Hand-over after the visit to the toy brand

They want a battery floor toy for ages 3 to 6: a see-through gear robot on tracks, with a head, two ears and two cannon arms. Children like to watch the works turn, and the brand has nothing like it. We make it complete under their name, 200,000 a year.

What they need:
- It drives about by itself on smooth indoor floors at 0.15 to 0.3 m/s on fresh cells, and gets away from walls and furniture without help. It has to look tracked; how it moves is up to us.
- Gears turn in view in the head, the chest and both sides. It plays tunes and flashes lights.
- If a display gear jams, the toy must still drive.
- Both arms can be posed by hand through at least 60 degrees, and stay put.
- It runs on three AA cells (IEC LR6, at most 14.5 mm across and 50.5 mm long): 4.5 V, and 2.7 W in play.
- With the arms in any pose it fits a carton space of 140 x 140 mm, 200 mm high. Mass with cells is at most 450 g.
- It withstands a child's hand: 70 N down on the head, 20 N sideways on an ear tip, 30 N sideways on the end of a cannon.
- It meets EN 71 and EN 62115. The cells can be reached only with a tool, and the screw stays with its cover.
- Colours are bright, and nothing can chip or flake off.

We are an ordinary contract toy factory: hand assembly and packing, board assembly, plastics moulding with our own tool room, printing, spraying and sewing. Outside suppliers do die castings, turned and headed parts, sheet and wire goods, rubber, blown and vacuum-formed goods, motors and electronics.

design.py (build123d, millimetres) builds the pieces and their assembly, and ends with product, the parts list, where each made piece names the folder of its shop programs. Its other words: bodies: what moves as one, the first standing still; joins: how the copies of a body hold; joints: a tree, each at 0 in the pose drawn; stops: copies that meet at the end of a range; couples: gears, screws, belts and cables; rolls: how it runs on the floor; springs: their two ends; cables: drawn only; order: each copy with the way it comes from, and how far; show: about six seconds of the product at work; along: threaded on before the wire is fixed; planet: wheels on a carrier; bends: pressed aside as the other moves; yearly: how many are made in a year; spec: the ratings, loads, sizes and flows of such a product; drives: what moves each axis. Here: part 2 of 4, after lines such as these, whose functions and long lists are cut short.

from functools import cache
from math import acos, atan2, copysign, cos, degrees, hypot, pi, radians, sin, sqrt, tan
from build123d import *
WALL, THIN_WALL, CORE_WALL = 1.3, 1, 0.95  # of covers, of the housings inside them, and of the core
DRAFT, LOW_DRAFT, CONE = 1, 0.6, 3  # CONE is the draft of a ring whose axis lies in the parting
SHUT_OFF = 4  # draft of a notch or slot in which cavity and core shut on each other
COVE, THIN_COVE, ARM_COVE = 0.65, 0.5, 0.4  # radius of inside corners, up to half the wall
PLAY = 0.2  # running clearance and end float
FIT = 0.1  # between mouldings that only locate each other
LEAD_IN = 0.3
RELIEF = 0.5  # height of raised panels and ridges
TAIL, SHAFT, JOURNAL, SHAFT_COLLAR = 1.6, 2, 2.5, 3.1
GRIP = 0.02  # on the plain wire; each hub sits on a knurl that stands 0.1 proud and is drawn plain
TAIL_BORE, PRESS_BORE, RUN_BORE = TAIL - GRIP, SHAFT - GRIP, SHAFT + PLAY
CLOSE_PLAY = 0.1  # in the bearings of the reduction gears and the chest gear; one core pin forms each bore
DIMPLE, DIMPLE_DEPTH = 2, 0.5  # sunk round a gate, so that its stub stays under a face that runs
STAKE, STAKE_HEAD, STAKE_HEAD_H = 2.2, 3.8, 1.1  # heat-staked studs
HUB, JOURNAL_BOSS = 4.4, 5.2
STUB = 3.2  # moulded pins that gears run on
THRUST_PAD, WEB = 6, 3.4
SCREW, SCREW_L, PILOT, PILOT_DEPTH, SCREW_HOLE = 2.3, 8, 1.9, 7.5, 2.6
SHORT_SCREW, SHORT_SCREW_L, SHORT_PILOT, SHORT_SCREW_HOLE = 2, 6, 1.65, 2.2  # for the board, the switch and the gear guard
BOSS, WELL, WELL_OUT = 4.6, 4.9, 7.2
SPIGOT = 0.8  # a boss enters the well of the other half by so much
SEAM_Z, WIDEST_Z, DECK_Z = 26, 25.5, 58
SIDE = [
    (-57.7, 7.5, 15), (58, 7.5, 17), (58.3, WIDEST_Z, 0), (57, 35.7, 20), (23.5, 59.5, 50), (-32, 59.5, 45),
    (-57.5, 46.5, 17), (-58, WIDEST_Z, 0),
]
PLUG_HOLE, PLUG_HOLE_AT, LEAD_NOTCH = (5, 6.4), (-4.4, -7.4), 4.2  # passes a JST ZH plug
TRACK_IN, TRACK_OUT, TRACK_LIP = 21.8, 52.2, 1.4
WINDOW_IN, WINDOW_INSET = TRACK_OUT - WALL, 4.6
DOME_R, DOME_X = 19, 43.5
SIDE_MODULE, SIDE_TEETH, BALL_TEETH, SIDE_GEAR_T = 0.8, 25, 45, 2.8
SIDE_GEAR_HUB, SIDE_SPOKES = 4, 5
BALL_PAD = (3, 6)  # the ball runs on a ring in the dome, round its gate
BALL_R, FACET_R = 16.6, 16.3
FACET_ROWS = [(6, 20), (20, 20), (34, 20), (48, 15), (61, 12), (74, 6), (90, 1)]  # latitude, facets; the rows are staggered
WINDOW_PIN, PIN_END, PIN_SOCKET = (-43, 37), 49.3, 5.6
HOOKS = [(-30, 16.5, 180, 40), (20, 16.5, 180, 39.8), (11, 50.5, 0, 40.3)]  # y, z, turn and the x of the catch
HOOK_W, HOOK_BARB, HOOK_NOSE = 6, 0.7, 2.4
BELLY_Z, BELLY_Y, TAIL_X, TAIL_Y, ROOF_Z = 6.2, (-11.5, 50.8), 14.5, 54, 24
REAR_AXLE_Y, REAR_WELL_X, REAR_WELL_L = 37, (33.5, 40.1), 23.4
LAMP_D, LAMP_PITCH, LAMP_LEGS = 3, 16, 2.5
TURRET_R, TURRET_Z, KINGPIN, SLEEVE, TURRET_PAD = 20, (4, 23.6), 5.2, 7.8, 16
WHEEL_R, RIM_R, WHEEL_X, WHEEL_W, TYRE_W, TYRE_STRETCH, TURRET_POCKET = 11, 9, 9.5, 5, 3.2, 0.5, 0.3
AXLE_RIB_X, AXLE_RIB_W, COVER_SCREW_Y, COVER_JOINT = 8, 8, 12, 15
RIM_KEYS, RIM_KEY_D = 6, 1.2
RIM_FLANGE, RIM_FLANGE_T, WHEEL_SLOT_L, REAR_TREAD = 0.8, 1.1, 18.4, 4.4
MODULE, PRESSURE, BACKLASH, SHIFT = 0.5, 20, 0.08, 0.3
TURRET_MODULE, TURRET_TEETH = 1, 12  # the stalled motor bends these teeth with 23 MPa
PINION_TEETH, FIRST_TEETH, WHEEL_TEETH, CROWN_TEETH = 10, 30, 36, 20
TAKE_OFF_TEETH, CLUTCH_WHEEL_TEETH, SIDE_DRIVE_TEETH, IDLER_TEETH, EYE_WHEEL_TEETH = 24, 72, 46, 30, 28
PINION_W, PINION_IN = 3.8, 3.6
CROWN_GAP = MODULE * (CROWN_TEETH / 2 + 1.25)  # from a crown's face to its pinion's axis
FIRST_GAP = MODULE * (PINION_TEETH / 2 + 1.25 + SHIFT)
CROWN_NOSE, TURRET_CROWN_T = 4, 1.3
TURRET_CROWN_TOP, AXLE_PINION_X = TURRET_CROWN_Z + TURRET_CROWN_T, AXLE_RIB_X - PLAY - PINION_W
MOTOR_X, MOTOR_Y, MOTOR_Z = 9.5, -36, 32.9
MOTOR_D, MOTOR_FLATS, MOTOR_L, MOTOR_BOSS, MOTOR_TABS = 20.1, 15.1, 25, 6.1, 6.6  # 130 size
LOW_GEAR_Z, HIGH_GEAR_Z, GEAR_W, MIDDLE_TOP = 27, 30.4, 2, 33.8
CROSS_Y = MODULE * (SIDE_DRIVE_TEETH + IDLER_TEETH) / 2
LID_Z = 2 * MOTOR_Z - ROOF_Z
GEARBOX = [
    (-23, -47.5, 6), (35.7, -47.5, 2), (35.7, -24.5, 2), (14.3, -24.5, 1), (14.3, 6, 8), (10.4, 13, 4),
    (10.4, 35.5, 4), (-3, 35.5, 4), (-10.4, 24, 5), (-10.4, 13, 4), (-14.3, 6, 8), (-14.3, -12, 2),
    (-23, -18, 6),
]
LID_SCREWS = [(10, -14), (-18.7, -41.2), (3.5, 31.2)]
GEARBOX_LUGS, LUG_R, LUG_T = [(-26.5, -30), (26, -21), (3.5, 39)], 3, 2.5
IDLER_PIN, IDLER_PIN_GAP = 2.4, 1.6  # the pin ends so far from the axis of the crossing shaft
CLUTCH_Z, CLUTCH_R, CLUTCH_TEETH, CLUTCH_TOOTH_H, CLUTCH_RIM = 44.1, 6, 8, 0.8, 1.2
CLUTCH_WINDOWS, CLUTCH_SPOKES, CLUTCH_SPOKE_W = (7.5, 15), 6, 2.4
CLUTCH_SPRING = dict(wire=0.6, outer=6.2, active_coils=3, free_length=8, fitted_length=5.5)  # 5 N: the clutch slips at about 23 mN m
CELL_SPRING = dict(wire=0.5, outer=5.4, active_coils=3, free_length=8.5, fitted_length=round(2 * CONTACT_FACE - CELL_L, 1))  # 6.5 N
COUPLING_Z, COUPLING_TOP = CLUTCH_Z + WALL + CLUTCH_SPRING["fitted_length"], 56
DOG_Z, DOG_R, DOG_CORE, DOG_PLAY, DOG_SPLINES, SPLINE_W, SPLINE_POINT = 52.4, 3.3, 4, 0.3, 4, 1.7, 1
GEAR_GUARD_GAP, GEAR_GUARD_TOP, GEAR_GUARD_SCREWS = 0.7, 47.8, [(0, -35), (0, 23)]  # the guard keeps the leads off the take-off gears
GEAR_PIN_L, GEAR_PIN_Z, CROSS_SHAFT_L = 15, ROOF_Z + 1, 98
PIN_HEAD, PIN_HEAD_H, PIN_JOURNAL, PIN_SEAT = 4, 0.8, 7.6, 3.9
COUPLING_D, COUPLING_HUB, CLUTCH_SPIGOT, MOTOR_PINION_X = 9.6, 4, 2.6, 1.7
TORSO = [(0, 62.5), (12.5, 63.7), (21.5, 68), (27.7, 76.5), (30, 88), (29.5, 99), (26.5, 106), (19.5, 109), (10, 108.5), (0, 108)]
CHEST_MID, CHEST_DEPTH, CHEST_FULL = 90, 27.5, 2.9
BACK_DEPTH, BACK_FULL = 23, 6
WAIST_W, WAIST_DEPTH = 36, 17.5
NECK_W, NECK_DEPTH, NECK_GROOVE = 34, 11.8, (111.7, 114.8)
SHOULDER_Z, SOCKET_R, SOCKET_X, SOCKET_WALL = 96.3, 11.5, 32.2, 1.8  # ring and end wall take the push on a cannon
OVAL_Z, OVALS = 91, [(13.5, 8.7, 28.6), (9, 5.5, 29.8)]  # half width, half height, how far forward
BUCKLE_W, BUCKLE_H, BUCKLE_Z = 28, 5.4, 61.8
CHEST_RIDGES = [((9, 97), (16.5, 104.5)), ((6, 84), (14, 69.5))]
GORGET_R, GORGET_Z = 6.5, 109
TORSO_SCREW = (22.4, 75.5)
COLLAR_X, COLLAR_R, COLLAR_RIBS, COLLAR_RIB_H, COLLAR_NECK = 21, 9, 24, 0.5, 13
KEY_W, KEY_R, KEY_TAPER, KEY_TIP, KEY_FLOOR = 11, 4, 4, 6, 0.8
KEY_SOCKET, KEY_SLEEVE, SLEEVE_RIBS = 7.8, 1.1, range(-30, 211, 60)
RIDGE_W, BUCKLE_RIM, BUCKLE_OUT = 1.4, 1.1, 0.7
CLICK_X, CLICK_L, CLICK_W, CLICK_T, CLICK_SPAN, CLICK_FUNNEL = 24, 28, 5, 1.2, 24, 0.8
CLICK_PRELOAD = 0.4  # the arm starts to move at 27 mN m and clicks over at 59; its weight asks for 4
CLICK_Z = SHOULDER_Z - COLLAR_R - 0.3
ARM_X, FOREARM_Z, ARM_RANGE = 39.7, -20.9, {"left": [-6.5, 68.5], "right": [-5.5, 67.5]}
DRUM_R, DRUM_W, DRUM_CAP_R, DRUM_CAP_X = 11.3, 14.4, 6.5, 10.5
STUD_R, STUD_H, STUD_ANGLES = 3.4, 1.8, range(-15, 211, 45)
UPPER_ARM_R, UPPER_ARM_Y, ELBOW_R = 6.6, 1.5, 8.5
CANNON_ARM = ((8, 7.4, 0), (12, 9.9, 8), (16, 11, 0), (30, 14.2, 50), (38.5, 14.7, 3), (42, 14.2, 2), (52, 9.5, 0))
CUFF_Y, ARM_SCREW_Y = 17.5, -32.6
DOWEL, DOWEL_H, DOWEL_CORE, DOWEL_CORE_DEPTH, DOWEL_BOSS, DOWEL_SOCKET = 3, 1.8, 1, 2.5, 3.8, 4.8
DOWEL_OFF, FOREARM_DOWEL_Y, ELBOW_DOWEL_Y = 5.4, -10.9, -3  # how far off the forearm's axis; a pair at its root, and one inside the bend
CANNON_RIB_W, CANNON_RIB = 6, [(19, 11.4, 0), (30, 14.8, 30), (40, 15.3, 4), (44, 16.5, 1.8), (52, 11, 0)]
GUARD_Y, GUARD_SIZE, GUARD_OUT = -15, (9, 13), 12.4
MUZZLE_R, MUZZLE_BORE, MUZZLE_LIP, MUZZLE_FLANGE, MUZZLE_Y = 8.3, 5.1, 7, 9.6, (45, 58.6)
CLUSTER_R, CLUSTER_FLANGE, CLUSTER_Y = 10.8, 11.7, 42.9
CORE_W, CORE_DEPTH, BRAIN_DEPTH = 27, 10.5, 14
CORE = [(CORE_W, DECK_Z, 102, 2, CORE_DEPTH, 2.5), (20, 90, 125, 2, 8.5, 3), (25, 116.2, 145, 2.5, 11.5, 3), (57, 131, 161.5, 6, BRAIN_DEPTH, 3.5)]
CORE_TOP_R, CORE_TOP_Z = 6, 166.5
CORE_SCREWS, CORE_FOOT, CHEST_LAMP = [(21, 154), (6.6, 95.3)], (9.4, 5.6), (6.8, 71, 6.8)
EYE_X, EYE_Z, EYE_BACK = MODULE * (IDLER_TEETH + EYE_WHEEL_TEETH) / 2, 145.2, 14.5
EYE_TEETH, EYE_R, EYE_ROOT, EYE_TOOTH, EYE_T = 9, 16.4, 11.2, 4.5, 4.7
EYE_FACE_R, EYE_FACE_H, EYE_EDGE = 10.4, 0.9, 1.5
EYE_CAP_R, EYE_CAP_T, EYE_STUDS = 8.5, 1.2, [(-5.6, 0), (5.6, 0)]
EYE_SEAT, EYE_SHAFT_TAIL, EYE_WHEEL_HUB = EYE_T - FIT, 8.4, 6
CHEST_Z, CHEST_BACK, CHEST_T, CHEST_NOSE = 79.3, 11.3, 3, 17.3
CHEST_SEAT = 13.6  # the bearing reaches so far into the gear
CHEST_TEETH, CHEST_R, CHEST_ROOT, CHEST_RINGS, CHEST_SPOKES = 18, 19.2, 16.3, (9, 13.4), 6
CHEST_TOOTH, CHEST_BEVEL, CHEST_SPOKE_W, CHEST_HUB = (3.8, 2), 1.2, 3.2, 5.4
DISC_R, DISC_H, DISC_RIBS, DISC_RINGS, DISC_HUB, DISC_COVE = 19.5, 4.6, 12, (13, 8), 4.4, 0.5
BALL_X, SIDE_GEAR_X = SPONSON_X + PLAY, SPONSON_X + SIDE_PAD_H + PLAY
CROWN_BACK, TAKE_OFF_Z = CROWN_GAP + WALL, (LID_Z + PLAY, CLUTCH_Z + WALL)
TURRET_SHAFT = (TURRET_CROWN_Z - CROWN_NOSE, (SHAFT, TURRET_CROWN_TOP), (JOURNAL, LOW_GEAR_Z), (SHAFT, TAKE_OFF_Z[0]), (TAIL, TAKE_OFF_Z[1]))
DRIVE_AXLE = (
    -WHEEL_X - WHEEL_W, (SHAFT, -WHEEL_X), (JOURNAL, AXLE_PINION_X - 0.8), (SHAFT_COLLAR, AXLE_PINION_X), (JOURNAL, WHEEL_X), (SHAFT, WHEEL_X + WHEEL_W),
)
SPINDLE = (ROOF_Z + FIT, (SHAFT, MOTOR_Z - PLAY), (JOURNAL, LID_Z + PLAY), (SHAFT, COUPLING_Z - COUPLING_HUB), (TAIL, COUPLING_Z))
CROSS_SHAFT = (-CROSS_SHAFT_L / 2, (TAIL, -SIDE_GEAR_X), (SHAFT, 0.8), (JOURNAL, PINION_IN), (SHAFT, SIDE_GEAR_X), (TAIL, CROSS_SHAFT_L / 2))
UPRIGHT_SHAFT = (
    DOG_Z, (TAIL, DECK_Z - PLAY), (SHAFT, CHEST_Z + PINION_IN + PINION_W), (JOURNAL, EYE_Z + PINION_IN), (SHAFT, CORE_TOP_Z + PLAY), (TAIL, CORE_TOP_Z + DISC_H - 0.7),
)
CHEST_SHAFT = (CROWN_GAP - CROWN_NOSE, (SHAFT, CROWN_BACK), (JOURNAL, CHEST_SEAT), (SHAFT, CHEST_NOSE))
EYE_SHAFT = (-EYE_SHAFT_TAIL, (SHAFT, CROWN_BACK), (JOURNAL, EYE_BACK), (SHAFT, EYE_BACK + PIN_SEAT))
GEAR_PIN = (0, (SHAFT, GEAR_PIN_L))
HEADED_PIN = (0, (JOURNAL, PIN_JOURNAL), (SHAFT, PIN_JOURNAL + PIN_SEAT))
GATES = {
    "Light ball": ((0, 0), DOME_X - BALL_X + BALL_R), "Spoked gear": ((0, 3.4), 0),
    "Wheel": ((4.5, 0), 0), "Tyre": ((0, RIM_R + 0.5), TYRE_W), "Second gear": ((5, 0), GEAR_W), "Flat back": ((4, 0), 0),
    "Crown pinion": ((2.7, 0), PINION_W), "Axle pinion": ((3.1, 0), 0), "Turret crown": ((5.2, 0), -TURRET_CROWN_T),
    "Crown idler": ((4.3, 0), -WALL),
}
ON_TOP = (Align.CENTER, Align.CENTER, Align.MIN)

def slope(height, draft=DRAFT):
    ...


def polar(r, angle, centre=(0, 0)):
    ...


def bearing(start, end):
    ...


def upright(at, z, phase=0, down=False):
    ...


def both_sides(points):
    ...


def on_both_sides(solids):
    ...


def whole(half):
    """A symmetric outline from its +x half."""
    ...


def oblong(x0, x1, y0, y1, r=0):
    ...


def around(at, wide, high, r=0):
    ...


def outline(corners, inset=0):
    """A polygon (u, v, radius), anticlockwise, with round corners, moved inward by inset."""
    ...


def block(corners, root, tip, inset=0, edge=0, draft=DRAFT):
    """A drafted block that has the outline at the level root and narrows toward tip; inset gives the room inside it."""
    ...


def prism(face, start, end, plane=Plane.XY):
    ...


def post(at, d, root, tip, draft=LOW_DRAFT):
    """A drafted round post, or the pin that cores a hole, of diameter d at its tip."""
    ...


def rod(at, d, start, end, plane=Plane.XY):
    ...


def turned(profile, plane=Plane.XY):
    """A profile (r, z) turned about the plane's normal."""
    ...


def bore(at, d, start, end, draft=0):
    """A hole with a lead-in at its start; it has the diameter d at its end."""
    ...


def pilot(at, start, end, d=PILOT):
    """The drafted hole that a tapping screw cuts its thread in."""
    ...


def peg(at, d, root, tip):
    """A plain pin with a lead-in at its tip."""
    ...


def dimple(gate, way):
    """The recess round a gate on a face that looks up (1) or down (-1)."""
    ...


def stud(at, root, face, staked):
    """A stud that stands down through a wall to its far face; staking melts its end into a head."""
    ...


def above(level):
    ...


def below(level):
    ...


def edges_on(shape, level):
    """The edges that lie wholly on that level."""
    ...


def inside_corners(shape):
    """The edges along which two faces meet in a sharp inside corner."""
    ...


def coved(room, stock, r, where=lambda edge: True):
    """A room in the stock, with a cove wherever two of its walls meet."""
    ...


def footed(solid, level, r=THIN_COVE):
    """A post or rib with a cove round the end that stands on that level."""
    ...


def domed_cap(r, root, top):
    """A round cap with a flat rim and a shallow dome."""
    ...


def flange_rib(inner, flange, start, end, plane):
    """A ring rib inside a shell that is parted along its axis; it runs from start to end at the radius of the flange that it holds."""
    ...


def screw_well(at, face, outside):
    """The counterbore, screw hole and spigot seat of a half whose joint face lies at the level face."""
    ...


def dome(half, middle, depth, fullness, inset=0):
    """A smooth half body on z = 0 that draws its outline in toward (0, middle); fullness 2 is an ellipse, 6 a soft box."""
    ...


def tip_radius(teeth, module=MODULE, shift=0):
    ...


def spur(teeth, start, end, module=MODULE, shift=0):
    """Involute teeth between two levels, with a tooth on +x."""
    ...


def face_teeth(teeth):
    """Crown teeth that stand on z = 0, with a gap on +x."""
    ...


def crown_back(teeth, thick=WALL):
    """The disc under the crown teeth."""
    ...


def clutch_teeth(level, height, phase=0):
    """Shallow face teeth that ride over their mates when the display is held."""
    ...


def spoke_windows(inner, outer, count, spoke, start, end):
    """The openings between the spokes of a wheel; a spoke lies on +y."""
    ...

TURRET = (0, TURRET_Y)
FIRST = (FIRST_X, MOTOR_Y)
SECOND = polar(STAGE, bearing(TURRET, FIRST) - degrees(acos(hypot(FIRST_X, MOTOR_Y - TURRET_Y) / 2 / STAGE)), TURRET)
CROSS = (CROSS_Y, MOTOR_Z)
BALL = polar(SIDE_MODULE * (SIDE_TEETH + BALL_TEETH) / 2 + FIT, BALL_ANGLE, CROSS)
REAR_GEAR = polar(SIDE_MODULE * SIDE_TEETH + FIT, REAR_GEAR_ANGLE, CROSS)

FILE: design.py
def hook(catch):
    """A snap arm whose barb points to +y and catches behind the chassis' side wall; a push from inside frees it."""
    tip = catch - HOOK_NOSE
    back = [(-WALL - PLAY, WINDOW_IN), (-WALL, tip)]
    barb = [(HOOK_BARB - WALL, tip), (HOOK_BARB, catch - 0.4), (HOOK_BARB, catch), (0, catch), (0, WINDOW_IN)]
    return prism(Face(Wire.make_polygon(back + barb)), -HOOK_W, HOOK_W, Plane.YZ) & block(around((0, 0), HOOK_W + PLAY, 6), WINDOW_IN, tip, draft=LOW_DRAFT)


def make_left_window():
    socket_x, pad_x = SIDE_GEAR_X + SIDE_GEAR_HUB + PLAY, DOME_X + BALL_R + PLAY
    with BuildPart() as window:
        add(prism(outline(SIDE, WINDOW_INSET), WINDOW_IN, TRACK_OUT))
        with Locations((*BALL, DOME_X)):
            Sphere(DOME_R, arc_size1=20, align=None)
            Sphere(DOME_R - WALL, mode=Mode.SUBTRACT)
        add(below(WINDOW_IN), mode=Mode.SUBTRACT)
        fillet(inside_corners(window), COVE)
        add(post(BALL, BALL_PAD[1], DOME_X + DOME_R - 1, pad_x))  # thrust ring for the ball
        add(post(BALL, BALL_PAD[0], pad_x, DOME_X + DOME_R - WALL - FIT, 10), mode=Mode.SUBTRACT)
        add([post(at, PIN_SOCKET, WINDOW_IN, socket_x) for at in (CROSS, REAR_GEAR, WINDOW_PIN)])
        add([bore(at, STUB + PLAY, socket_x, PIN_END) for at in (REAR_GEAR, WINDOW_PIN)], mode=Mode.SUBTRACT)
        add(bore(CROSS, SHAFT + 4 * PLAY, socket_x, WINDOW_IN), mode=Mode.SUBTRACT)  # it only guards the cross shaft's end
        add([upright((y, z), 0, turn) * hook(catch) for y, z, turn, catch in HOOKS])
    return window.part


def make_right_window():
    return mirror(make_left_window(), about=Plane.XY)


def make_light_ball():
    centre = DOME_X - BALL_X
    with BuildPart() as ball:
        with Locations((0, 0, centre)):
            Cylinder(BALL_R + 1, BALL_R, align=ON_TOP)
        for row, (latitude, count) in enumerate(FACET_ROWS):
            out, up = polar(1, latitude)
            for k in range(count):
                way = Vector(*polar(out, (k + row % 2 / 2) * 360 / count), up)
                split(bisect_by=Plane(Vector(0, 0, centre) + way * FACET_R, z_dir=way), keep=Keep.BOTTOM)
        add(spur(BALL_TEETH, 0, SIDE_GEAR_T, SIDE_MODULE))
        add(rod((0, 0), 5, centre + BALL_R - 1, centre + BALL_R))
        Sphere(BALL_R - WALL, mode=Mode.SUBTRACT)
        with Locations((0, 0, centre)):
            Sphere(FACET_R - WALL, arc_size1=8, align=None, mode=Mode.SUBTRACT)
        add(post((0, 0), PIN_SOCKET, centre + BALL_R - 1, 3))
        add([post((0, 0), STUB, 3, centre + BALL_R - 2 + PLAY), dimple("Light ball", 1)], mode=Mode.SUBTRACT)
    return ball.part


def spoked_gear(hole):
    rim = SIDE_MODULE * (SIDE_TEETH / 2 - 1.25) - 1.3
    with BuildPart() as gear:
        add(spur(SIDE_TEETH, 0, SIDE_GEAR_T, SIDE_MODULE))
        add(rod((0, 0), STUB + 2.6, 0, SIDE_GEAR_HUB))
        add(spoke_windows(4.4, rim, SIDE_SPOKES, 1.6, 0, SIDE_GEAR_T), mode=Mode.SUBTRACT)
        add([bore((0, 0), hole, 0, SIDE_GEAR_HUB), dimple("Spoked gear", -1)], mode=Mode.SUBTRACT)
    return gear.part


def make_side_gear():
    return spoked_gear(TAIL_BORE)


def make_rear_gear():
    return spoked_gear(STUB + PLAY)


# ---------------------------------------------------------------- gearbox, turret and wheels


def gearbox_notches():
    """Seats in the joint face for the motor's bosses and terminals and for the cross shaft."""
    terminals = [prism(outline(around((MOTOR_X + MOTOR_L + 1, MOTOR_Y + way * MOTOR_TABS), 3, 2.6)), MOTOR_Z - 1.5, MOTOR_Z + 1.5) for way in (-1, 1)]
    return [rod((MOTOR_Y, MOTOR_Z), MOTOR_BOSS + FIT, 6, 40, Plane.YZ), rod(CROSS, RUN_BORE, -20, 20, Plane.YZ), *terminals]


def gearbox_half(end, inner, bosses):
    """The tray that base and lid share, from the joint at the motor's axis to the level end; inner is the level of its inside.
    The bosses stand against its wall."""
    motor_wall = block(oblong(MOTOR_X - WALL - FIT, MOTOR_X, MOTOR_Y - 11, MOTOR_Y + 5, RELIEF), inner, MOTOR_Z)  # it centres the motor's boss
    with BuildPart() as half:
        add(block(GEARBOX, MOTOR_Z, end, edge=THIN_WALL + THIN_COVE))
        add(block(GEARBOX, MOTOR_Z, inner + copysign(THIN_WALL, end - inner), THIN_WALL).cut(motor_wall, *bosses), mode=Mode.SUBTRACT)
        fillet(inside_corners(half), THIN_COVE)
        add(gearbox_notches(), mode=Mode.SUBTRACT)
    return half.part


def make_gearbox_base():
    floor = ROOF_Z + WALL
    pin_seats = [(FIRST, HIGH_GEAR_Z - PLAY - FIT), (SECOND, LOW_GEAR_Z - 2 * PLAY)]
    webs = [block(around(polar(2, way, at), WEB, WEB), floor, MOTOR_Z) for at, way in zip(LID_SCREWS, (0, 180, 90))]  # from the bosses to the wall
    with BuildPart() as base:
        add(gearbox_half(ROOF_Z, floor, webs))
        with BuildSketch(Plane.XY.offset(MOTOR_Z)):  # mounting lugs
            for at, inward in zip(GEARBOX_LUGS, (0, -90, -90)):
                with Locations(Pos(at) * Rot(0, 0, inward)):
                    Circle(LUG_R)
                    Rectangle(LUG_R + 1, 2 * LUG_R, align=(Align.MIN, Align.CENTER))
                    Circle(SCREW_HOLE / 2, mode=Mode.SUBTRACT)
        extrude(amount=-LUG_T)
        with BuildSketch(Plane.XY.offset(floor)):  # a pad that spreads the turret's load
            with Locations(TURRET):
                Circle(TURRET_PAD / 2)
        extrude(amount=RELIEF)
        add([post(at, BOSS, floor, MOTOR_Z + SPIGOT) for at in LID_SCREWS])
        # the turret shaft runs in this boss and in the hollow kingpin, which the turret swivels on
        add([post(TURRET, JOURNAL_BOSS, floor, LOW_GEAR_Z - FIT), post(TURRET, KINGPIN - FIT, ROOF_Z, TURRET_CROWN_TOP + FIT)])
        add([footed(post(at, HUB, floor, top), floor) for at, top in pin_seats])
        add([post(at, THRUST_PAD, floor, MOTOR_Z - CROWN_GAP - WALL - PLAY) for at in ((0, 0), (0, CROSS_Y))])
        add(post((0, CROSS_Y), IDLER_PIN, floor, MOTOR_Z - IDLER_PIN_GAP))
        add([pilot(at, MOTOR_Z + SPIGOT, MOTOR_Z + SPIGOT - PILOT_DEPTH) for at in LID_SCREWS], mode=Mode.SUBTRACT)
        add([bore(TURRET, JOURNAL + CLOSE_PLAY, LOW_GEAR_Z - FIT, TURRET_CROWN_TOP, LOW_DRAFT), rod((0, 0), RUN_BORE, ROOF_Z, LOW_GEAR_Z)], mode=Mode.SUBTRACT)
        add([bore(at, PRESS_BORE, top, GEAR_PIN_Z) for at, top in pin_seats], mode=Mode.SUBTRACT)
    return base.part


def make_gearbox_lid():
    ceiling, guard_seat = LID_Z - THIN_WALL, GEAR_GUARD_TOP - THIN_WALL
    pin_seats = [(FIRST, MOTOR_Z + FIRST_GAP + GEAR_W + FIT), (SECOND, MIDDLE_TOP + PLAY)]
    bearings = [(TURRET, HUB, SHAFT + CLOSE_PLAY), ((0, 0), JOURNAL_BOSS, JOURNAL + PLAY)]
    with BuildPart() as lid:
        add(gearbox_half(LID_Z, ceiling, [post(at, WELL_OUT, ceiling, MOTOR_Z) for at in LID_SCREWS]))
        add([footed(post(at, HUB, ceiling, tip), ceiling) for at, tip in pin_seats])
        add([footed(post(at, boss, ceiling, MOTOR_Z), ceiling) for at, boss, _ in bearings])
        add([footed(post(at, HUB - PLAY, LID_Z, guard_seat), LID_Z, LEAD_IN) for at in GEAR_GUARD_SCREWS])
        add([pilot(at, guard_seat, ceiling, SHORT_PILOT) for at in GEAR_GUARD_SCREWS], mode=Mode.SUBTRACT)  # through, so that the screws can't bottom
        add([cut for at in LID_SCREWS for cut in screw_well(at, MOTOR_Z, LID_Z)], mode=Mode.SUBTRACT)
        add([bore(at, SHAFT + FIT, tip, GEAR_PIN_Z + GEAR_PIN_L + PLAY, LOW_DRAFT) for at, tip in pin_seats], mode=Mode.SUBTRACT)
        add([bore(at, d, MOTOR_Z, LID_Z, LOW_DRAFT) for at, _, d in bearings], mode=Mode.SUBTRACT)
    return lid.part


def gear_hood(gap, root, tip):
    """The room that clutch wheel and take-off pinion sweep, with a gap round their teeth."""
    wheel, pinion = (2 * (tip_radius(teeth) + gap) for teeth in (CLUTCH_WHEEL_TEETH, TAKE_OFF_TEETH))
    return post((0, 0), wheel, root, tip, DRAFT) + post(TURRET, pinion, root, tip, DRAFT)


def make_gear_guard():
    with BuildPart() as guard:
        add(gear_hood(GEAR_GUARD_GAP + THIN_WALL + FIT, GEAR_GUARD_TOP, LID_Z))
        add(gear_hood(GEAR_GUARD_GAP, LID_Z, GEAR_GUARD_TOP - THIN_WALL), mode=Mode.SUBTRACT)
        fillet(inside_corners(guard), THIN_COVE)
        with BuildSketch(Plane.XY.offset(GEAR_GUARD_TOP)):  # ears for its screws
            SlotCenterPoint((0, sum(y for _, y in GEAR_GUARD_SCREWS) / 2), GEAR_GUARD_SCREWS[0], JOURNAL_BOSS)
        extrude(amount=-THIN_WALL)
        with Locations((0, 0, GEAR_GUARD_TOP)):
            Hole(CLUTCH_SPRING["outer"] / 2 + GEAR_GUARD_GAP)
            with Locations(GEAR_GUARD_SCREWS):
                Hole(SHORT_SCREW_HOLE / 2)
    return guard.part


def plain_gear(teeth, width, hub=0, hub_d=HUB, shift=0, hole=PRESS_BORE, module=MODULE, hub_first=False, gate=None):
    """A spur gear on z = 0 with a hub up to that level. The end that goes on the shaft first has the lead-in, which seats on the shaft's shoulder."""
    ends = (hub, 0) if hub_first else (0, max(width, hub))
    with BuildPart() as gear:
        add(spur(teeth, 0, width, module, shift))
        if hub:
            add(post((0, 0), hub_d, 0, hub))
        add(bore((0, 0), hole, *ends), mode=Mode.SUBTRACT)
        if gate:
            add(dimple(gate, 1 if GATES[gate][1] else -1), mode=Mode.SUBTRACT)
    return gear.part


def make_motor_pinion():
    return plain_gear(PINION_TEETH, PINION_W, shift=SHIFT)


def make_crown_pinion():
    return plain_gear(CROWN_TEETH, PINION_W, gate="Crown pinion")


def make_axle_pinion():
    return plain_gear(TURRET_TEETH, PINION_W, hole=JOURNAL - GRIP, module=TURRET_MODULE, gate="Axle pinion")


def make_output_gear():
    return plain_gear(WHEEL_TEETH, GEAR_W + 0.6, MOTOR_Z - PLAY - LOW_GEAR_Z, 3.7, -SHIFT, gate="Flat back")


def make_take_off_pinion():
    return plain_gear(TAKE_OFF_TEETH, CLUTCH_RIM + WALL, TAKE_OFF_Z[1] - TAKE_OFF_Z[0], hole=TAIL_BORE, hub_first=True, gate="Flat back")


def make_side_drive_gear():
    return plain_gear(SIDE_DRIVE_TEETH, WALL, CROWN_BACK - PLAY, hub_first=True, gate="Flat back")


def make_eye_wheel():
    return plain_gear(EYE_WHEEL_TEETH, GEAR_W, EYE_WHEEL_HUB, gate="Flat back")


def make_first_crown():
    reach = MOTOR_Z + FIRST_GAP - HIGH_GEAR_Z + PLAY
    with BuildPart() as gear:
        add([crown_back(FIRST_TEETH), rod((0, 0), HUB, -GEAR_W, 0)])
        add(face_teeth(FIRST_TEETH))
        add(spur(PINION_TEETH, 0, reach, shift=SHIFT))
        add(bore((0, 0), SHAFT + CLOSE_PLAY, -GEAR_W, reach), mode=Mode.SUBTRACT)
    return gear.part


def make_second_gear():
    foot, top = LOW_GEAR_Z - PLAY - HIGH_GEAR_Z, MIDDLE_TOP - HIGH_GEAR_Z
    with BuildPart() as gear:
        add([spur(WHEEL_TEETH, 0, GEAR_W, shift=-SHIFT), spur(PINION_TEETH, foot, 0, shift=SHIFT), rod((0, 0), HUB, 0, top)])
        add([bore((0, 0), SHAFT + CLOSE_PLAY, top, foot), dimple("Second gear", 1)], mode=Mode.SUBTRACT)
    return gear.part


def crown(teeth, thick, *recesses):
    """A crown wheel that is pressed on its shaft; its flat back takes the thrust."""
    with BuildPart() as gear:
        add([crown_back(teeth, thick), rod((0, 0), HUB, 0, CROWN_NOSE)])
        add(face_teeth(teeth))
        add([bore((0, 0), PRESS_BORE, -thick, CROWN_NOSE), *recesses], mode=Mode.SUBTRACT)
    return gear.part


def make_crown_wheel():
    return crown(CROWN_TEETH, WALL)


def make_turret_crown():
    return crown(TURRET_TEETH, TURRET_CROWN_T, dimple("Turret crown", -1))


def make_crown_idler():
    nose = CROWN_GAP - JOURNAL / 2 - PLAY  # the crossing shaft keeps it on its pin
    with BuildPart() as gear:
        add([spur(IDLER_TEETH, -WALL, 0), post((0, 0), 5, 0, nose)])
        add(face_teeth(CROWN_TEETH))
        add([post((0, 0), IDLER_PIN + PLAY, -WALL, nose), dimple("Crown idler", -1)], mode=Mode.SUBTRACT)
    return gear.part


def make_clutch_hub():
    foot, face = LID_Z + PLAY - CLUTCH_Z, -CLUTCH_TOOTH_H
    with BuildPart() as hub:
        add([rod((0, 0), 2 * CLUTCH_R, foot, face), peg((0, 0), HUB - PLAY, face, CLUTCH_SPIGOT)])
        add(clutch_teeth(face, CLUTCH_TOOTH_H))
        add(bore((0, 0), PRESS_BORE, foot, CLUTCH_SPIGOT), mode=Mode.SUBTRACT)
    return hub.part


def make_clutch_wheel():
    with BuildPart() as wheel:
        add(spur(CLUTCH_WHEEL_TEETH, -CLUTCH_RIM, WALL))
        add(rod((0, 0), 2 * tip_radius(CLUTCH_WHEEL_TEETH) - 5.5, -CLUTCH_RIM, 0), mode=Mode.SUBTRACT)
        add(spoke_windows(*CLUTCH_WINDOWS, CLUTCH_SPOKES, CLUTCH_SPOKE_W, 0, WALL), mode=Mode.SUBTRACT)
        add(clutch_teeth(0, -CLUTCH_TOOTH_H, phase=0.5))
        add(bore((0, 0), HUB, 0, WALL), mode=Mode.SUBTRACT)
    return wheel.part


def splines(inner, outer, root, point, phase=0):
    """Ribs between two radii that run along z from root, and end in a rounded point."""
    eaves = point - copysign(SPLINE_POINT + PLAY, point - root)
    half = [(SPLINE_W / 2 + slope(eaves - root), root), (SPLINE_W / 2, eaves), (0, point + copysign(PLAY, point - root))]
    with BuildSketch() as side:
        add(Face(Wire.make_polygon(whole(half))))
        fillet(side.vertices().sort_by(Axis.Y)[-1 if point > root else 0], PLAY)
    return [prism(side.face(), inner, outer, Plane.YZ).rotate(Axis.Z, (k + phase) * 360 / DOG_SPLINES) for k in range(DOG_SPLINES)]


def make_coupling():
    top, floor, socket = COUPLING_TOP - COUPLING_Z, DOG_Z - DOG_PLAY - COUPLING_Z, DOG_R + DOG_PLAY
    funnel = [(0, floor), (socket - slope(top - floor), floor), (socket, top - RELIEF), (socket + RELIEF, top), (0, top)]
    with BuildPart() as coupling:
        add([post((0, 0), COUPLING_D, 0, top), post((0, 0), HUB, 0, -COUPLING_HUB)])
        add(turned(funnel), mode=Mode.SUBTRACT)
        add(splines(DOG_CORE / 2 + DOG_PLAY, socket + RELIEF, floor, top - FIT, phase=0.5))
        add(bore((0, 0), TAIL_BORE, -COUPLING_HUB, PLAY), mode=Mode.SUBTRACT)
    return coupling.part


def make_drive_dog():
    length = DECK_Z - PLAY - DOG_Z
    with BuildPart() as dog:
        add([rod((0, 0), DOG_CORE, 0, length), *splines(1, DOG_R + 1, length, 0)])
        add(turned([(0, 0), (DOG_R - 0.7, 0), (DOG_R - slope(length), 0.7), (DOG_R, length), (0, length)]), mode=Mode.INTERSECT)
        add(bore((0, 0), TAIL_BORE, length, 0), mode=Mode.SUBTRACT)
    return dog.part


def axle_ribs():
    return both_sides([(AXLE_RIB_X + WALL / 2, 0)])


def make_turret():
    low, top = TURRET_Z
    ceiling, sleeve_foot, sleeve_top = top - WALL, TURRET_CROWN_TOP + PLAY, ROOF_Z - FIT
    screws = [(0, -COVER_SCREW_Y), (0, COVER_SCREW_Y)]
    with BuildPart() as turret:
        add(turned([(0, top), (TURRET_R - LEAD_IN, top), (TURRET_R, low), (0, low)]))
        fillet(edges_on(turret.part, top), THIN_WALL + THIN_COVE)
        add(turned([(0, low), (TURRET_R - THIN_WALL, low), (TURRET_R - THIN_WALL - LEAD_IN, ceiling), (0, ceiling)]), mode=Mode.SUBTRACT)
        # the gearbox rests on the sleeve, and the roof ends the rocking; when the toy is lifted, the sleeve hangs on the crown
        add(rod((0, 0), SLEEVE, sleeve_foot, sleeve_top))
        for at in axle_ribs():  # bearings for the axle, open toward the cover
            add(block(around(at, WALL, AXLE_RIB_W), ceiling, WHEEL_R - 3, draft=LOW_DRAFT))
        add([post(at, BOSS, ceiling, COVER_JOINT - SPIGOT) for at in screws])
        fillet(edges_on(turret.part, ceiling), COVE)
        with BuildSketch(Plane.XY.offset(ceiling)):  # room over the tyres
            with Locations(both_sides([(WHEEL_X + RIM_FLANGE_T + TYRE_W / 2, 0)])):
                RectangleRounded(TYRE_W + 1, AXLE_RIB_W, 1)
        extrude(amount=TURRET_POCKET, mode=Mode.SUBTRACT)
        add(rod((0, WHEEL_R), JOURNAL + PLAY, -WHEEL_X, WHEEL_X, Plane.YZ), mode=Mode.SUBTRACT)
        add(block(around((0, 0), 2 * WHEEL_X, JOURNAL + PLAY + FIT), WHEEL_R - 3, WHEEL_R), mode=Mode.SUBTRACT)
        add([pilot(at, COVER_JOINT - SPIGOT, ceiling) for at in screws], mode=Mode.SUBTRACT)
        add(bore((0, 0), KINGPIN + PLAY, sleeve_top, sleeve_foot), mode=Mode.SUBTRACT)
    return turret.part


def make_turret_cover():
    low = TURRET_Z[0]
    with BuildPart() as cover:
        add(peg((0, 0), 2 * TURRET_R, low, low - WALL))
        with BuildSketch(Plane.XY.offset(low)):  # room under the pinion
            with Locations((AXLE_PINION_X + PINION_W / 2 - PLAY, 0)):
                RectangleRounded(PINION_W + 4 * PLAY, AXLE_RIB_W, 1)
        extrude(amount=-TURRET_POCKET, mode=Mode.SUBTRACT)
        for at in axle_ribs():  # posts that shut the axle's bearings
            add(block(around(at, WALL, JOURNAL + PLAY), low, WHEEL_R - (JOURNAL + PLAY) / 2, draft=LOW_DRAFT))
        for y in (-COVER_SCREW_Y, COVER_SCREW_Y):
            add(post((0, y), WELL_OUT, low, COVER_JOINT))
            add(screw_well((0, y), COVER_JOINT, low - WALL), mode=Mode.SUBTRACT)
        with BuildSketch(Plane.XY.offset(low)):
            with Locations(both_sides([(WHEEL_X + WHEEL_W / 2, 0)])):
                Rectangle(WHEEL_W + 2 * PLAY, WHEEL_SLOT_L)
        extrude(amount=-WALL, mode=Mode.SUBTRACT)
    return cover.part


def make_tight_wheel():
    with BuildPart() as wheel:
        Cylinder(RIM_R + RIM_FLANGE, RIM_FLANGE_T, align=ON_TOP)
        add(post((0, 0), 2 * RIM_R - FIT, RIM_FLANGE_T, WHEEL_W, 0.7))
        with Locations((0, 0, RIM_FLANGE_T)):  # ribs that key the tyre
            with PolarLocations(RIM_R, RIM_KEYS):
                Cylinder(RIM_KEY_D / 2, TYRE_W - RELIEF, align=ON_TOP)
        add(post((0, 0), 2 * (RIM_R - WALL - FIT), WHEEL_W, WALL, 1.5), mode=Mode.SUBTRACT)
        add(post((0, 0), HUB, WALL, WHEEL_W, 1.5))
        add([bore((0, 0), PRESS_BORE, 0, WHEEL_W), dimple("Wheel", -1)], mode=Mode.SUBTRACT)
    return wheel.part


def make_tyre():
    with BuildPart() as tyre:
        Cylinder(WHEEL_R, TYRE_W, align=ON_TOP)
        fillet(tyre.edges().filter_by(GeomType.CIRCLE), 0.8)
        add(rod((0, 0), 2 * RIM_R - TYRE_STRETCH, 0, TYRE_W), mode=Mode.SUBTRACT)
        with PolarLocations(RIM_R - FIT, RIM_KEYS):  # grooves for the rim's ribs
            Hole(RIM_KEY_D / 2 + FIT)
    return tyre.part


def make_rear_wheel():
    hub = (REAR_WELL_X[1] - REAR_WELL_X[0]) / 2 - LEAD_IN
    web, tread, rim = WALL / 2, REAR_TREAD / 2, WHEEL_R - WALL
    half = [(JOURNAL_BOSS / 2, hub), (JOURNAL_BOSS / 2 + FIT, web), (rim - FIT, web), (rim, tread), (WHEEL_R - RELIEF, tread), (WHEEL_R - FIT, tread - 0.6)]
    with BuildPart() as wheel:
        add(turned([(0, hub), *half, (WHEEL_R, 0), *((r, -z) for r, z in half[::-1]), (0, -hub)]))
        add(bore((0, 0), JOURNAL + PLAY, hub, -hub), mode=Mode.SUBTRACT)
        with Locations((WHEEL_R, 0)):  # the gate lies in this notch, under the tread
            Box(2 * DIMPLE_DEPTH, DIMPLE, REAR_TREAD, mode=Mode.SUBTRACT)
    return wheel.part

def shaft_profile(start, *steps):
    """The outline (r, z) of a stepped shaft. Each shoulder is a cone, which lies in the lead-in of the hub that stops on it."""
    (first, _), (last, end) = steps[0], steps[-1]
    profile = [(0, start), (first / 2 - PLAY, start), (first / 2, start + PLAY)]
    for (d, face), (next_d, _) in zip(steps, steps[1:]):
        rise = (next_d - d) / 2
        begin = face - LEAD_IN if rise > 0 else face + LEAD_IN + rise
        profile += [(d / 2, begin), (next_d / 2, begin + abs(rise))]
    return profile + [(last / 2, end - PLAY), (last / 2 - PLAY, end), (0, end)]


def shaft(steps):
    with BuildPart() as wire:
        add(turned(shaft_profile(*steps)))
    return wire.part


def make_turret_shaft():
    return shaft(TURRET_SHAFT)


def make_drive_axle():
    return shaft(DRIVE_AXLE)


def make_eye_shaft():
    return shaft(EYE_SHAFT)


def make_spindle():
    return shaft(SPINDLE)


def make_cross_shaft():
    return shaft(CROSS_SHAFT)


def make_upright_shaft():
    return shaft(UPRIGHT_SHAFT)


def make_chest_shaft():
    return shaft(CHEST_SHAFT)


def make_gear_pin():
    return shaft(GEAR_PIN)


def headed_profile():
    head = [(0, -PIN_HEAD_H), (PIN_HEAD / 2 - PLAY, -PIN_HEAD_H), (PIN_HEAD / 2, PLAY - PIN_HEAD_H), (PIN_HEAD / 2, 0), (JOURNAL / 2, 0)]
    return head + shaft_profile(*HEADED_PIN)[3:]


def make_headed_pin():
    with BuildPart() as pin:
        add(turned(headed_profile()))
    return pin.part


def coil(spring):
    with BuildPart() as tube:
        Cylinder(spring["outer"] / 2, spring["fitted_length"], align=ON_TOP)
        Cylinder(spring["outer"] / 2 - spring["wire"], spring["fitted_length"], align=ON_TOP, mode=Mode.SUBTRACT)
    return tube.part


def make_clutch_spring():
    return coil(CLUTCH_SPRING)


def make_cell_spring():
    return coil(CELL_SPRING)


# ---------------------------------------------------------------- core and display gears


@cache
def core_body(inset=0):
    with BuildPart() as body:
        for wide, low, high, corner, deep, edge in CORE:
            add(block(oblong(-wide / 2, wide / 2, low, high, corner), 0, deep, inset, edge))
        add(rod((0, 0), 2 * (CORE_TOP_R - inset), -150, -CORE_TOP_Z, Plane.XZ) & block(oblong(-10, 10, 145, CORE_TOP_Z), 0, 10, inset))
    return body.part


def core_ways(front):
    """Notches in the joint face for the upright shaft and the lamps' leads."""
    leads = block(around((PLUG_HOLE_AT[0], DECK_Z), LEAD_NOTCH, 2 * WALL + 2), 0, 1 - PLUG_HOLE_AT[1], draft=SHUT_OFF)
    bearings = [rod((0, 0), RUN_BORE, -DECK_Z, -CORE_TOP_Z, Plane.XZ), rod((0, 0), JOURNAL + PLAY, -CHEST_Z, -EYE_Z, Plane.XZ)]
    return bearings + [leads] * front


def core_half(posts, front):
    """A half of the core with its posts, the upright shaft's bearings and the bosses for two screws through the deck."""
    x, z = CORE_FOOT
    rib_y = CHEST_Z + PINION_IN + PINION_W + PLAY
    bearing_rib = block(oblong(-THRUST_PAD / 2, THRUST_PAD / 2, rib_y, rib_y + WALL), CORE_DEPTH, 0, draft=LOW_DRAFT)
    foot = block(oblong(x - BOSS / 2, CORE_W / 2, DECK_Z, DECK_Z + PILOT_DEPTH + 1), CORE_DEPTH, z - BOSS / 2)
    with BuildPart() as half:
        add(core_body())
        add(core_body(CORE_WALL).cut(bearing_rib, *on_both_sides([foot]), *posts), mode=Mode.SUBTRACT)
        add(core_ways(front), mode=Mode.SUBTRACT)
        add([Plane.XZ * pilot(at, -DECK_Z, -DECK_Z - PILOT_DEPTH) for at in both_sides([CORE_FOOT])], mode=Mode.SUBTRACT)
    return half.part


def make_core_front():
    wheel_back = CROWN_BACK + PLAY
    lamp_x, lamp_y, lamp_z = CHEST_LAMP
    screws, lamps, eyes = both_sides(CORE_SCREWS), both_sides([(lamp_x, lamp_y)]), both_sides([(EYE_X, EYE_Z)])
    posts = [post(at, BOSS, BRAIN_DEPTH, 0) for at in screws] + [post(at, LAMP_D + 2.2, CORE_DEPTH, lamp_z) for at in lamps]
    posts += [post((x, EYE_Z), d, BRAIN_DEPTH, wheel_back, DRAFT) for x, d in ((-EYE_X, JOURNAL_BOSS), (0, HUB), (EYE_X, JOURNAL_BOSS))]
    posts += [post((0, EYE_Z), IDLER_PIN, wheel_back, IDLER_PIN_GAP), post((0, CHEST_Z), JOURNAL_BOSS, CORE_DEPTH, CROWN_BACK + FIT)]
    with BuildPart() as core:
        add(core_half(posts, True))
        add([post(at, BOSS, 0, -SPIGOT, 0) for at in screws])
        add([rod(at, THRUST_PAD, BRAIN_DEPTH, EYE_BACK - PLAY) for at in eyes])
        add(post((0, CHEST_Z), JOURNAL_BOSS, CORE_DEPTH, CHEST_SEAT - FIT))
        add([pilot(at, -SPIGOT, (BRAIN_DEPTH if at[1] > EYE_Z else CORE_DEPTH) - WALL) for at in screws], mode=Mode.SUBTRACT)
        add([bore(at, JOURNAL + PLAY, wheel_back, EYE_BACK) for at in eyes], mode=Mode.SUBTRACT)
        add(bore((0, CHEST_Z), JOURNAL + CLOSE_PLAY, CROWN_BACK + FIT, CHEST_SEAT), mode=Mode.SUBTRACT)
        add([rod(at, LAMP_D + FIT, lamp_z, CORE_DEPTH) for at in lamps], mode=Mode.SUBTRACT)
    return core.part


def make_core_rear():
    screws = both_sides(CORE_SCREWS)
    with BuildPart() as core:
        add(core_half([post(at, WELL_OUT, BRAIN_DEPTH, 0) for at in screws] + [post((EYE_X, EYE_Z), HUB, BRAIN_DEPTH, 2)], False))
        add([cut for at in screws for cut in screw_well(at, 0, BRAIN_DEPTH)], mode=Mode.SUBTRACT)
        add(bore((EYE_X, EYE_Z), SHAFT + FIT, 2, BRAIN_DEPTH - WALL, LOW_DRAFT), mode=Mode.SUBTRACT)
    return core.part


def cog(teeth, root, tip, foot, top, root_r, tip_r):
    """The corners of a toy cog whose teeth are foot wide at the root and top wide at the tip, with a tooth on +x."""
    base = sqrt(root**2 - foot**2 / 4)
    tooth = [(base, -foot / 2, root_r), (tip, -top / 2, tip_r), (tip, top / 2, tip_r), (base, foot / 2, root_r)]
    return [(*polar(hypot(x, y), bearing((0, 0), (x, y)) + k * 360 / teeth), r) for k in range(teeth) for x, y, r in tooth]


def make_eye_gear():
    teeth = cog(EYE_TEETH, EYE_ROOT, EYE_R, EYE_TOOTH, EYE_TOOTH, 0.8, EYE_TOOTH / 2 - PLAY)
    with BuildPart() as eye:
        add(block(teeth, 0, EYE_T, edge=EYE_EDGE))
        add(peg((0, 0), 2 * EYE_FACE_R, EYE_T - 1, EYE_T + EYE_FACE_H))
        add(block(teeth, 0, EYE_T, WALL), mode=Mode.SUBTRACT)  # hollow back
        add(post((0, 0), HUB, EYE_T, 0))
        with Locations((0, 0, EYE_T + EYE_FACE_H)):  # seat and stud holes for the cap
            Hole(EYE_CAP_R + FIT, EYE_T + EYE_FACE_H - EYE_SEAT)
            with Locations(EYE_STUDS):
                Hole((STAKE + PLAY) / 2)
        add(bore((0, 0), PRESS_BORE, 0, EYE_SEAT), mode=Mode.SUBTRACT)
    return eye.part


def make_eye_cap(staked=True):
    """It covers the end of the eye's shaft."""
    with BuildPart() as cap:
        Cylinder(EYE_CAP_R, EYE_CAP_T, align=ON_TOP)
        add([stud(at, 0, EYE_T - WALL - EYE_SEAT, staked) for at in EYE_STUDS])
    return cap.part


def make_chest_gear():
    nose, seat = CHEST_NOSE - CHEST_BACK, CHEST_SEAT - CHEST_BACK
    with BuildPart() as gear:
        add(prism(outline(cog(CHEST_TEETH, CHEST_ROOT, CHEST_R, *CHEST_TOOTH, RELIEF, 0.8)), 0, CHEST_T))
        add(turned([(0, 0), (CHEST_R + CHEST_T - CHEST_BEVEL, 0), (CHEST_R - CHEST_BEVEL, CHEST_T), (0, CHEST_T)]), mode=Mode.INTERSECT)
        add([peg((0, 0), 2 * CHEST_RINGS[0] - 2.4, CHEST_T, CHEST_T + 0.6), post((0, 0), CHEST_HUB, CHEST_T, nose)])
        add([rod((0, 0), 2 * CHEST_RINGS[1] + 2, 0, WALL), rod((0, 0), 2 * CHEST_RINGS[0] - 2.4 - 2 * WALL, 0, seat)], mode=Mode.SUBTRACT)
        add(spoke_windows(*CHEST_RINGS, CHEST_SPOKES, CHEST_SPOKE_W, 0, CHEST_T), mode=Mode.SUBTRACT)
        add(bore((0, 0), PRESS_BORE, seat, nose), mode=Mode.SUBTRACT)
    return gear.part


def make_crown_disc():
    web = 1 + THIN_WALL
    rim = [(DISC_R - 0.8, 1), (DISC_R, 1.8), (DISC_R, DISC_H - 1), (DISC_R - 0.8, DISC_H), (DISC_R - 2, DISC_H), (DISC_R - 2.2, web)]
    with BuildPart() as disc:
        add(turned([(0, 0), (THRUST_PAD / 2, 0), (THRUST_PAD / 2, 1), *rim, (0, web)]))
        with BuildSketch(Plane.XY.offset(web)):  # rings and ribs on top
            for r in DISC_RINGS:
                Circle(r)
                Circle(r - 1.2, mode=Mode.SUBTRACT)
            with PolarLocations(DISC_R / 2, DISC_RIBS):
                Rectangle(DISC_R - 3, 1.1)
            Circle(DISC_HUB)
        extrude(amount=1.6)
        fillet(inside_corners(disc).filter_by(lambda edge: edge.center().Z > web - FIT), DISC_COVE)
        add(rod((0, 0), 5, web, DISC_H + RELIEF))
        add(bore((0, 0), TAIL_BORE, 0, DISC_H - 0.7), mode=Mode.SUBTRACT)
    return disc.part


# ---------------------------------------------------------------- torso


@cache
def torso_dome(inset, front):
    return dome(TORSO, CHEST_MID, *((CHEST_DEPTH, CHEST_FULL) if front else (BACK_DEPTH, BACK_FULL)), inset)


@cache
def torso_body(inset=0, front=False):
    cove = THIN_COVE * (inset == WALL)
    neck = oblong(WALL - NECK_W / 2, NECK_W / 2 - WALL, 95, NECK_GROOVE[1] + WALL, cove and WALL + COVE)
    wall = inset * SOCKET_WALL / WALL
    sockets = rod((SHOULDER_Z, 0), 2 * (SOCKET_R - wall), -40, 40, Plane.YZ) & block(oblong(-SOCKET_X, SOCKET_X, 80, 110), 0, 15, wall, draft=LOW_DRAFT)
    with BuildPart() as body:
        add(sockets)
        if cove:
            fillet(body.edges().filter_by(lambda edge: edge.center().Z > 1 and abs(edge.center().X) > 1), cove)
        add(torso_dome(inset, front))
        add(block(oblong(-WAIST_W / 2, WAIST_W / 2, DECK_Z, 85, 2), 0, WAIST_DEPTH, inset, edge=2.5, draft=LOW_DRAFT))
        if not inset:
            fillet(inside_corners(body).filter_by(lambda edge: edge.center().Y < TORSO_SCREW[1]), COVE)
        add(block(neck, 0, NECK_DEPTH - WALL, inset, cove and WALL + cove, LOW_DRAFT))
        for wide, high, out in OVALS * front:
            with BuildSketch(Plane.XY.offset(20)):
                with Locations((0, OVAL_Z)):
                    Ellipse(wide - inset, high - inset)
            extrude(amount=out - inset - 20)
            if cove:
                fillet(body.edges().group_by(Axis.Z)[-1], cove)
    return body.part


def strip(start, end, wide):
    along = bearing(start, end)
    return [(*polar(wide / 2, along + turn, at), 0) for at, turn in ((start, -90), (end, -90), (end, 90), (start, 90))]


def torso_ways():
    """Notches in the joint face for the core, at foot and neck, and for the collars."""
    ways = [rod((SHOULDER_Z, 0), COLLAR_NECK + PLAY, side * 25, side * 40, Plane.YZ) for side in (1, -1)]
    for (wide, _, _, _, deep, edge), y in zip(CORE, (DECK_Z, NECK_GROOVE[1] + WALL / 2)):
        flare = slope(deep, SHUT_OFF - DRAFT)
        core = block(around((0, y), wide + 2 * (FIT + flare), 2 * edge + 5), 0, deep + FIT, edge=edge, draft=SHUT_OFF)
        ways.append(core & prism(outline(around((0, y), 40, 2 * (WALL + LEAD_IN))), 0, 20))
    return ways


def torso_half(front):
    screws = both_sides([TORSO_SCREW])
    sockets, mouth = both_sides([(CLICK_X, CLICK_Z - CLICK_T / 2)]), CLICK_SPAN / 2 - CLICK_FUNNEL
    posts = [post(at, BOSS if front else WELL_OUT, 30, 0) for at in screws]
    posts += [block(around(at, CLICK_W + 3, CLICK_T + 3), 30, mouth, draft=LOW_DRAFT) for at in sockets]
    posts += [block(strip(at, (1.25 * at[0], at[1] - 3.5), WEB), 30, 0, draft=LOW_DRAFT) for at in screws] * front  # webs to the wall
    with BuildPart() as torso:
        add(torso_body(0, front))
        for low, high in ((100, NECK_GROOVE[0]), (NECK_GROOVE[1], NECK_GROOVE[1] + WALL)):  # the head clamps the groove between these
            add(block(oblong(-NECK_W / 2, NECK_W / 2, low, high), 0, NECK_DEPTH, draft=LOW_DRAFT))
        if front:
            with BuildSketch() as ridges:
                for start, end in CHEST_RIDGES:
                    add(outline(strip(start, end, RIDGE_W)))
                mirror(about=Plane.YZ)
                with Locations((0, GORGET_Z)):
                    Circle(GORGET_R)
                    Circle(GORGET_R - 1, mode=Mode.SUBTRACT)
            add([torso_dome(-RELIEF, True) & prism(face, 13, 40) for face in ridges.faces()])
            with BuildSketch(Plane.XY.offset(WAIST_DEPTH - 1)):
                with Locations((0, BUCKLE_Z)):
                    SlotOverall(BUCKLE_W, BUCKLE_H)
                    SlotOverall(BUCKLE_W - 2 * BUCKLE_RIM, BUCKLE_H - 2 * BUCKLE_RIM, mode=Mode.SUBTRACT)
            extrude(amount=1 + BUCKLE_OUT)
        add(torso_body(WALL, front).cut(*posts), mode=Mode.SUBTRACT)
        add(torso_ways(), mode=Mode.SUBTRACT)
        for at in sockets:  # slot and funnel for the click spring
            slot = around(at, CLICK_W + PLAY, CLICK_T + FIT)
            funnel = loft([Pos(0, 0, mouth) * outline(slot, -CLICK_FUNNEL), Pos(0, 0, CLICK_SPAN / 2) * outline(slot)], mode=Mode.PRIVATE)
            add([funnel, prism(outline(slot), mouth, CLICK_L / 2 + PLAY)], mode=Mode.SUBTRACT)
        if front:
            add([rod(at, BOSS, 0, -SPIGOT) for at in screws])
            add([pilot(at, -SPIGOT, 13) for at in screws], mode=Mode.SUBTRACT)
        else:
            add([cut for at in screws for cut in screw_well(at, 0, 30)], mode=Mode.SUBTRACT)
    return torso.part


def make_torso_front():
    return torso_half(True)


def make_torso_rear():
    return torso_half(False)


def shoulder_key(start, end, grow=0):
    """The collar's tapered square between two levels, which are measured outward from the arm's seam."""
    return loft([Pos(0, 0, z) * outline(around((0, 0), KEY_W, KEY_W, KEY_R), slope(z + DRUM_W / 2, KEY_TAPER) - grow) for z in (start, end)], mode=Mode.PRIVATE)


def make_shoulder_collar():
    ribbed, seam = SOCKET_X - SOCKET_WALL - PLAY - COLLAR_X, ARM_X - COLLAR_X
    rib = ((0, COLLAR_R - COLLAR_RIB_H), (0.35, COLLAR_R), (0.65, COLLAR_R))  # part of a pitch, radius
    ribs = [(*polar(r, (k + part) * 360 / COLLAR_RIBS), 0) for k in range(COLLAR_RIBS) for part, r in rib]
    with BuildPart() as collar:
        add(block(ribs, 0, ribbed, draft=LOW_DRAFT))
        add([rod((0, 0), COLLAR_NECK, ribbed, seam - DRUM_W / 2), Pos(0, 0, seam) * shoulder_key(-DRUM_W / 2, KEY_TIP)])
        add([post((0, 0), 2 * COLLAR_R - 4.4, 0, ribbed - WALL), post((0, 0), WELL + 1.6, 0, seam - KEY_FLOOR, CONE)], mode=Mode.SUBTRACT)
        add(bore((0, 0), BOSS + 4 * PLAY, seam + KEY_TIP, seam + KEY_FLOOR, DRAFT), mode=Mode.SUBTRACT)  # room for the arm's boss
        Hole(SCREW_HOLE / 2)
    return collar.part


def make_click_spring():
    nib = SHOULDER_Z - COLLAR_R + COLLAR_RIB_H + CLICK_PRELOAD - CLICK_Z  # drawn into the ribs that it presses on
    with BuildPart() as spring:
        Box(CLICK_W, CLICK_L, CLICK_T, align=(Align.CENTER, Align.CENTER, Align.MAX))
        with BuildSketch(Plane.YZ):
            Polygon((-1.6, 0), (1.6, 0), (0.15, nib), (-0.15, nib), align=None)
        extrude(amount=CLICK_W / 2, both=True)
    return spring.part


# ---------------------------------------------------------------- arms

BARREL_AXIS = Plane((0, FOREARM_Z, 0), x_dir=(0, 1, 0), z_dir=(-1, 0, 0))


def forearm_profile(rows, inset):
    """The rows of a forearm as a profile on +x, moved inward by inset."""
    rear, front = ((-9, y + way * slope(r + 9, CONE), 0) for (y, r, _), way in ((rows[0], -1), (rows[-1], 1)))
    corners = [rear, *((r, y, blend) for y, r, blend in rows), front]
    return (outline(corners, inset) & Face.make_rect(100, 200, Plane((50, 0, 0)))).faces()[0].rotate(Axis.X, 90)


@cache
def arm_body(rows, outer, inset=0):
    """The half of an arm that lies on +z."""
    with BuildPart() as body:
        add(post((0, 0), 2 * (DRUM_R - FIT - inset), -1, DRUM_W / 2 - inset, DRAFT))
        fillet(body.edges().group_by(Axis.Z)[-1], 2.2 - inset)
        with BuildLine():
            FilletPolyline((UPPER_ARM_Y, -6), (UPPER_ARM_Y, FOREARM_Z), (-15, FOREARM_Z), radius=ELBOW_R)
        with BuildSketch(Plane.XZ.offset(6)):
            with Locations((UPPER_ARM_Y, 0)):
                Circle(UPPER_ARM_R - inset)
        sweep()
        add(BARREL_AXIS * Solid.revolve(forearm_profile(rows, inset), 360, Axis.Z))
        if rows == CANNON_ARM:
            rib = Solid.extrude(Pos(0, inset - CANNON_RIB_W / 2) * forearm_profile(CANNON_RIB, inset), (0, CANNON_RIB_W - 2 * inset, 0))
            add([BARREL_AXIS * rib.rotate(Axis.Z, turn) for turn in (0, 90, 180, 270)])
        if outer:
            add(block(around((GUARD_Y, FOREARM_Z), *GUARD_SIZE, 3), 3, GUARD_OUT, inset, edge=1.6, draft=2))
            add(domed_cap(DRUM_CAP_R - inset, 0, DRUM_CAP_X - inset))
        add(above(0), mode=Mode.INTERSECT)
    return body.part


def arm_mouth(rows):
    """The opening that the muzzle or the barrels stand in."""
    return rod((0, 0), 2 * ((MUZZLE_R if rows == CANNON_ARM else CLUSTER_R) + FIT), rows[-1][0] - 2, 60, BARREL_AXIS)


def key_socket(outer):
    """The hole for the collar's square: blind in the outer half, through the inner half."""
    return shoulder_key(0, KEY_SOCKET, FIT) if outer else shoulder_key(-DRUM_W / 2, 0, FIT).mirror(Plane.XY)


def key_sleeve(outer):
    """The sleeve round that hole, and the ribs that tie it to the drum; they end just short of the seam."""
    wall = around((0, 0), KEY_W, KEY_W, KEY_R)
    levels = ((FIT, 0), (DRUM_CAP_X, slope(DRUM_CAP_X, DRAFT if outer else KEY_TAPER)))
    sleeve = loft([Pos(0, 0, z) * outline(wall, slope(DRUM_W / 2, KEY_TAPER) - FIT - KEY_SLEEVE - grow) for z, grow in levels], mode=Mode.PRIVATE)
    rib = block(oblong(KEY_W / 2, DRUM_R, -KEY_SLEEVE / 2, KEY_SLEEVE / 2), DRUM_W / 2, RELIEF, draft=LOW_DRAFT)
    return [sleeve, *(rib.rotate(Axis.Z, angle) for angle in SLEEVE_RIBS)]


def at_dowels(solid):
    """A copy at each dowel, turned so that its boss, drawn toward -x, runs into the forearm's wall, or from the bend to the next boss."""
    places = ((FOREARM_DOWEL_Y, -DOWEL_OFF, 90), (FOREARM_DOWEL_Y, DOWEL_OFF, -90), (ELBOW_DOWEL_Y, DOWEL_OFF, 0))
    return [upright((y, FOREARM_Z + off), 0, turn) * solid for y, off, turn in places]


def arm_half(rows, outer):
    screw = (ARM_SCREW_Y, FOREARM_Z)
    if rows == CANNON_ARM:  # ribs that trap the flange of the muzzle or the barrels
        behind, before = (MUZZLE_R - 1, MUZZLE_Y[0] - FIT - WALL), (MUZZLE_R + FIT, MUZZLE_Y[0] + WALL + FIT)
        rings = [flange_rib(r, MUZZLE_FLANGE, y, y + WALL, BARREL_AXIS) for r, y in (behind, before)]
    else:
        rings = [flange_rib(CLUSTER_R - 1, CLUSTER_FLANGE, CLUSTER_Y - FIT - WALL, CLUSTER_Y - FIT, BARREL_AXIS)]
        rings.append(block(oblong(-rows[-1][0], 1 - CLUSTER_Y, FOREARM_Z - 1, FOREARM_Z + 1), 15, CLUSTER_R + FIT))  # key
    posts = [post(screw, BOSS, 16, 0) if outer else post(screw, WELL_OUT, 18, 0), *key_sleeve(outer)]
    half = (DOWEL_BOSS if outer else DOWEL_SOCKET) / 2
    posts += at_dowels(block(oblong(FOREARM_DOWEL_Y - ELBOW_DOWEL_Y - half, half, -half, half, half - PLAY), 0, GUARD_OUT, draft=-LOW_DRAFT))
    coved_from = -20 if rows == CANNON_ARM else -60  # the cannon's ribs are too narrow inside for coves
    with BuildPart() as arm:
        add(arm_body(rows, outer))
        add([Pos(polar(DRUM_R + STUD_H - STUD_R, angle)) * Solid.make_sphere(STUD_R, angle1=0).rotate(Axis.Z, angle + 180) for angle in STUD_ANGLES])
        cuff = rows[2][1] + (rows[3][1] - rows[2][1]) * (CUFF_Y - rows[2][0]) / (rows[3][0] - rows[2][0])
        bead = [(cuff - 1, CUFF_Y - 0.8), (cuff + LEAD_IN, CUFF_Y - 0.4), (cuff + RELIEF, CUFF_Y + 0.4), (cuff - 1, CUFF_Y + 1.2)]
        add(turned(bead, BARREL_AXIS) & above(0))
        add(coved(arm_body(rows, outer, WALL).cut(*posts, *rings), above(0), ARM_COVE, lambda edge: edge.center().X > coved_from), mode=Mode.SUBTRACT)
        add([arm_mouth(rows), key_socket(outer)], mode=Mode.SUBTRACT)
        if outer:
            add([rod(screw, BOSS, 0, -SPIGOT), post((0, 0), BOSS, KEY_SOCKET, KEY_FLOOR)])
            add([pilot(screw, -SPIGOT, 11), pilot((0, 0), KEY_FLOOR, DRUM_CAP_X - 2)], mode=Mode.SUBTRACT)
            add(at_dowels(post((0, 0), DOWEL - 2 * FIT, 0, -DOWEL_H)))
            add(at_dowels(post((0, 0), DOWEL_CORE, -DOWEL_H, DOWEL_CORE_DEPTH)), mode=Mode.SUBTRACT)
        else:
            add(screw_well(screw, 0, 18), mode=Mode.SUBTRACT)
            add([hole & arm_body(rows, outer, WALL) for hole in at_dowels(pilot((0, 0), 0, GUARD_OUT, DOWEL))], mode=Mode.SUBTRACT)
    return arm.part
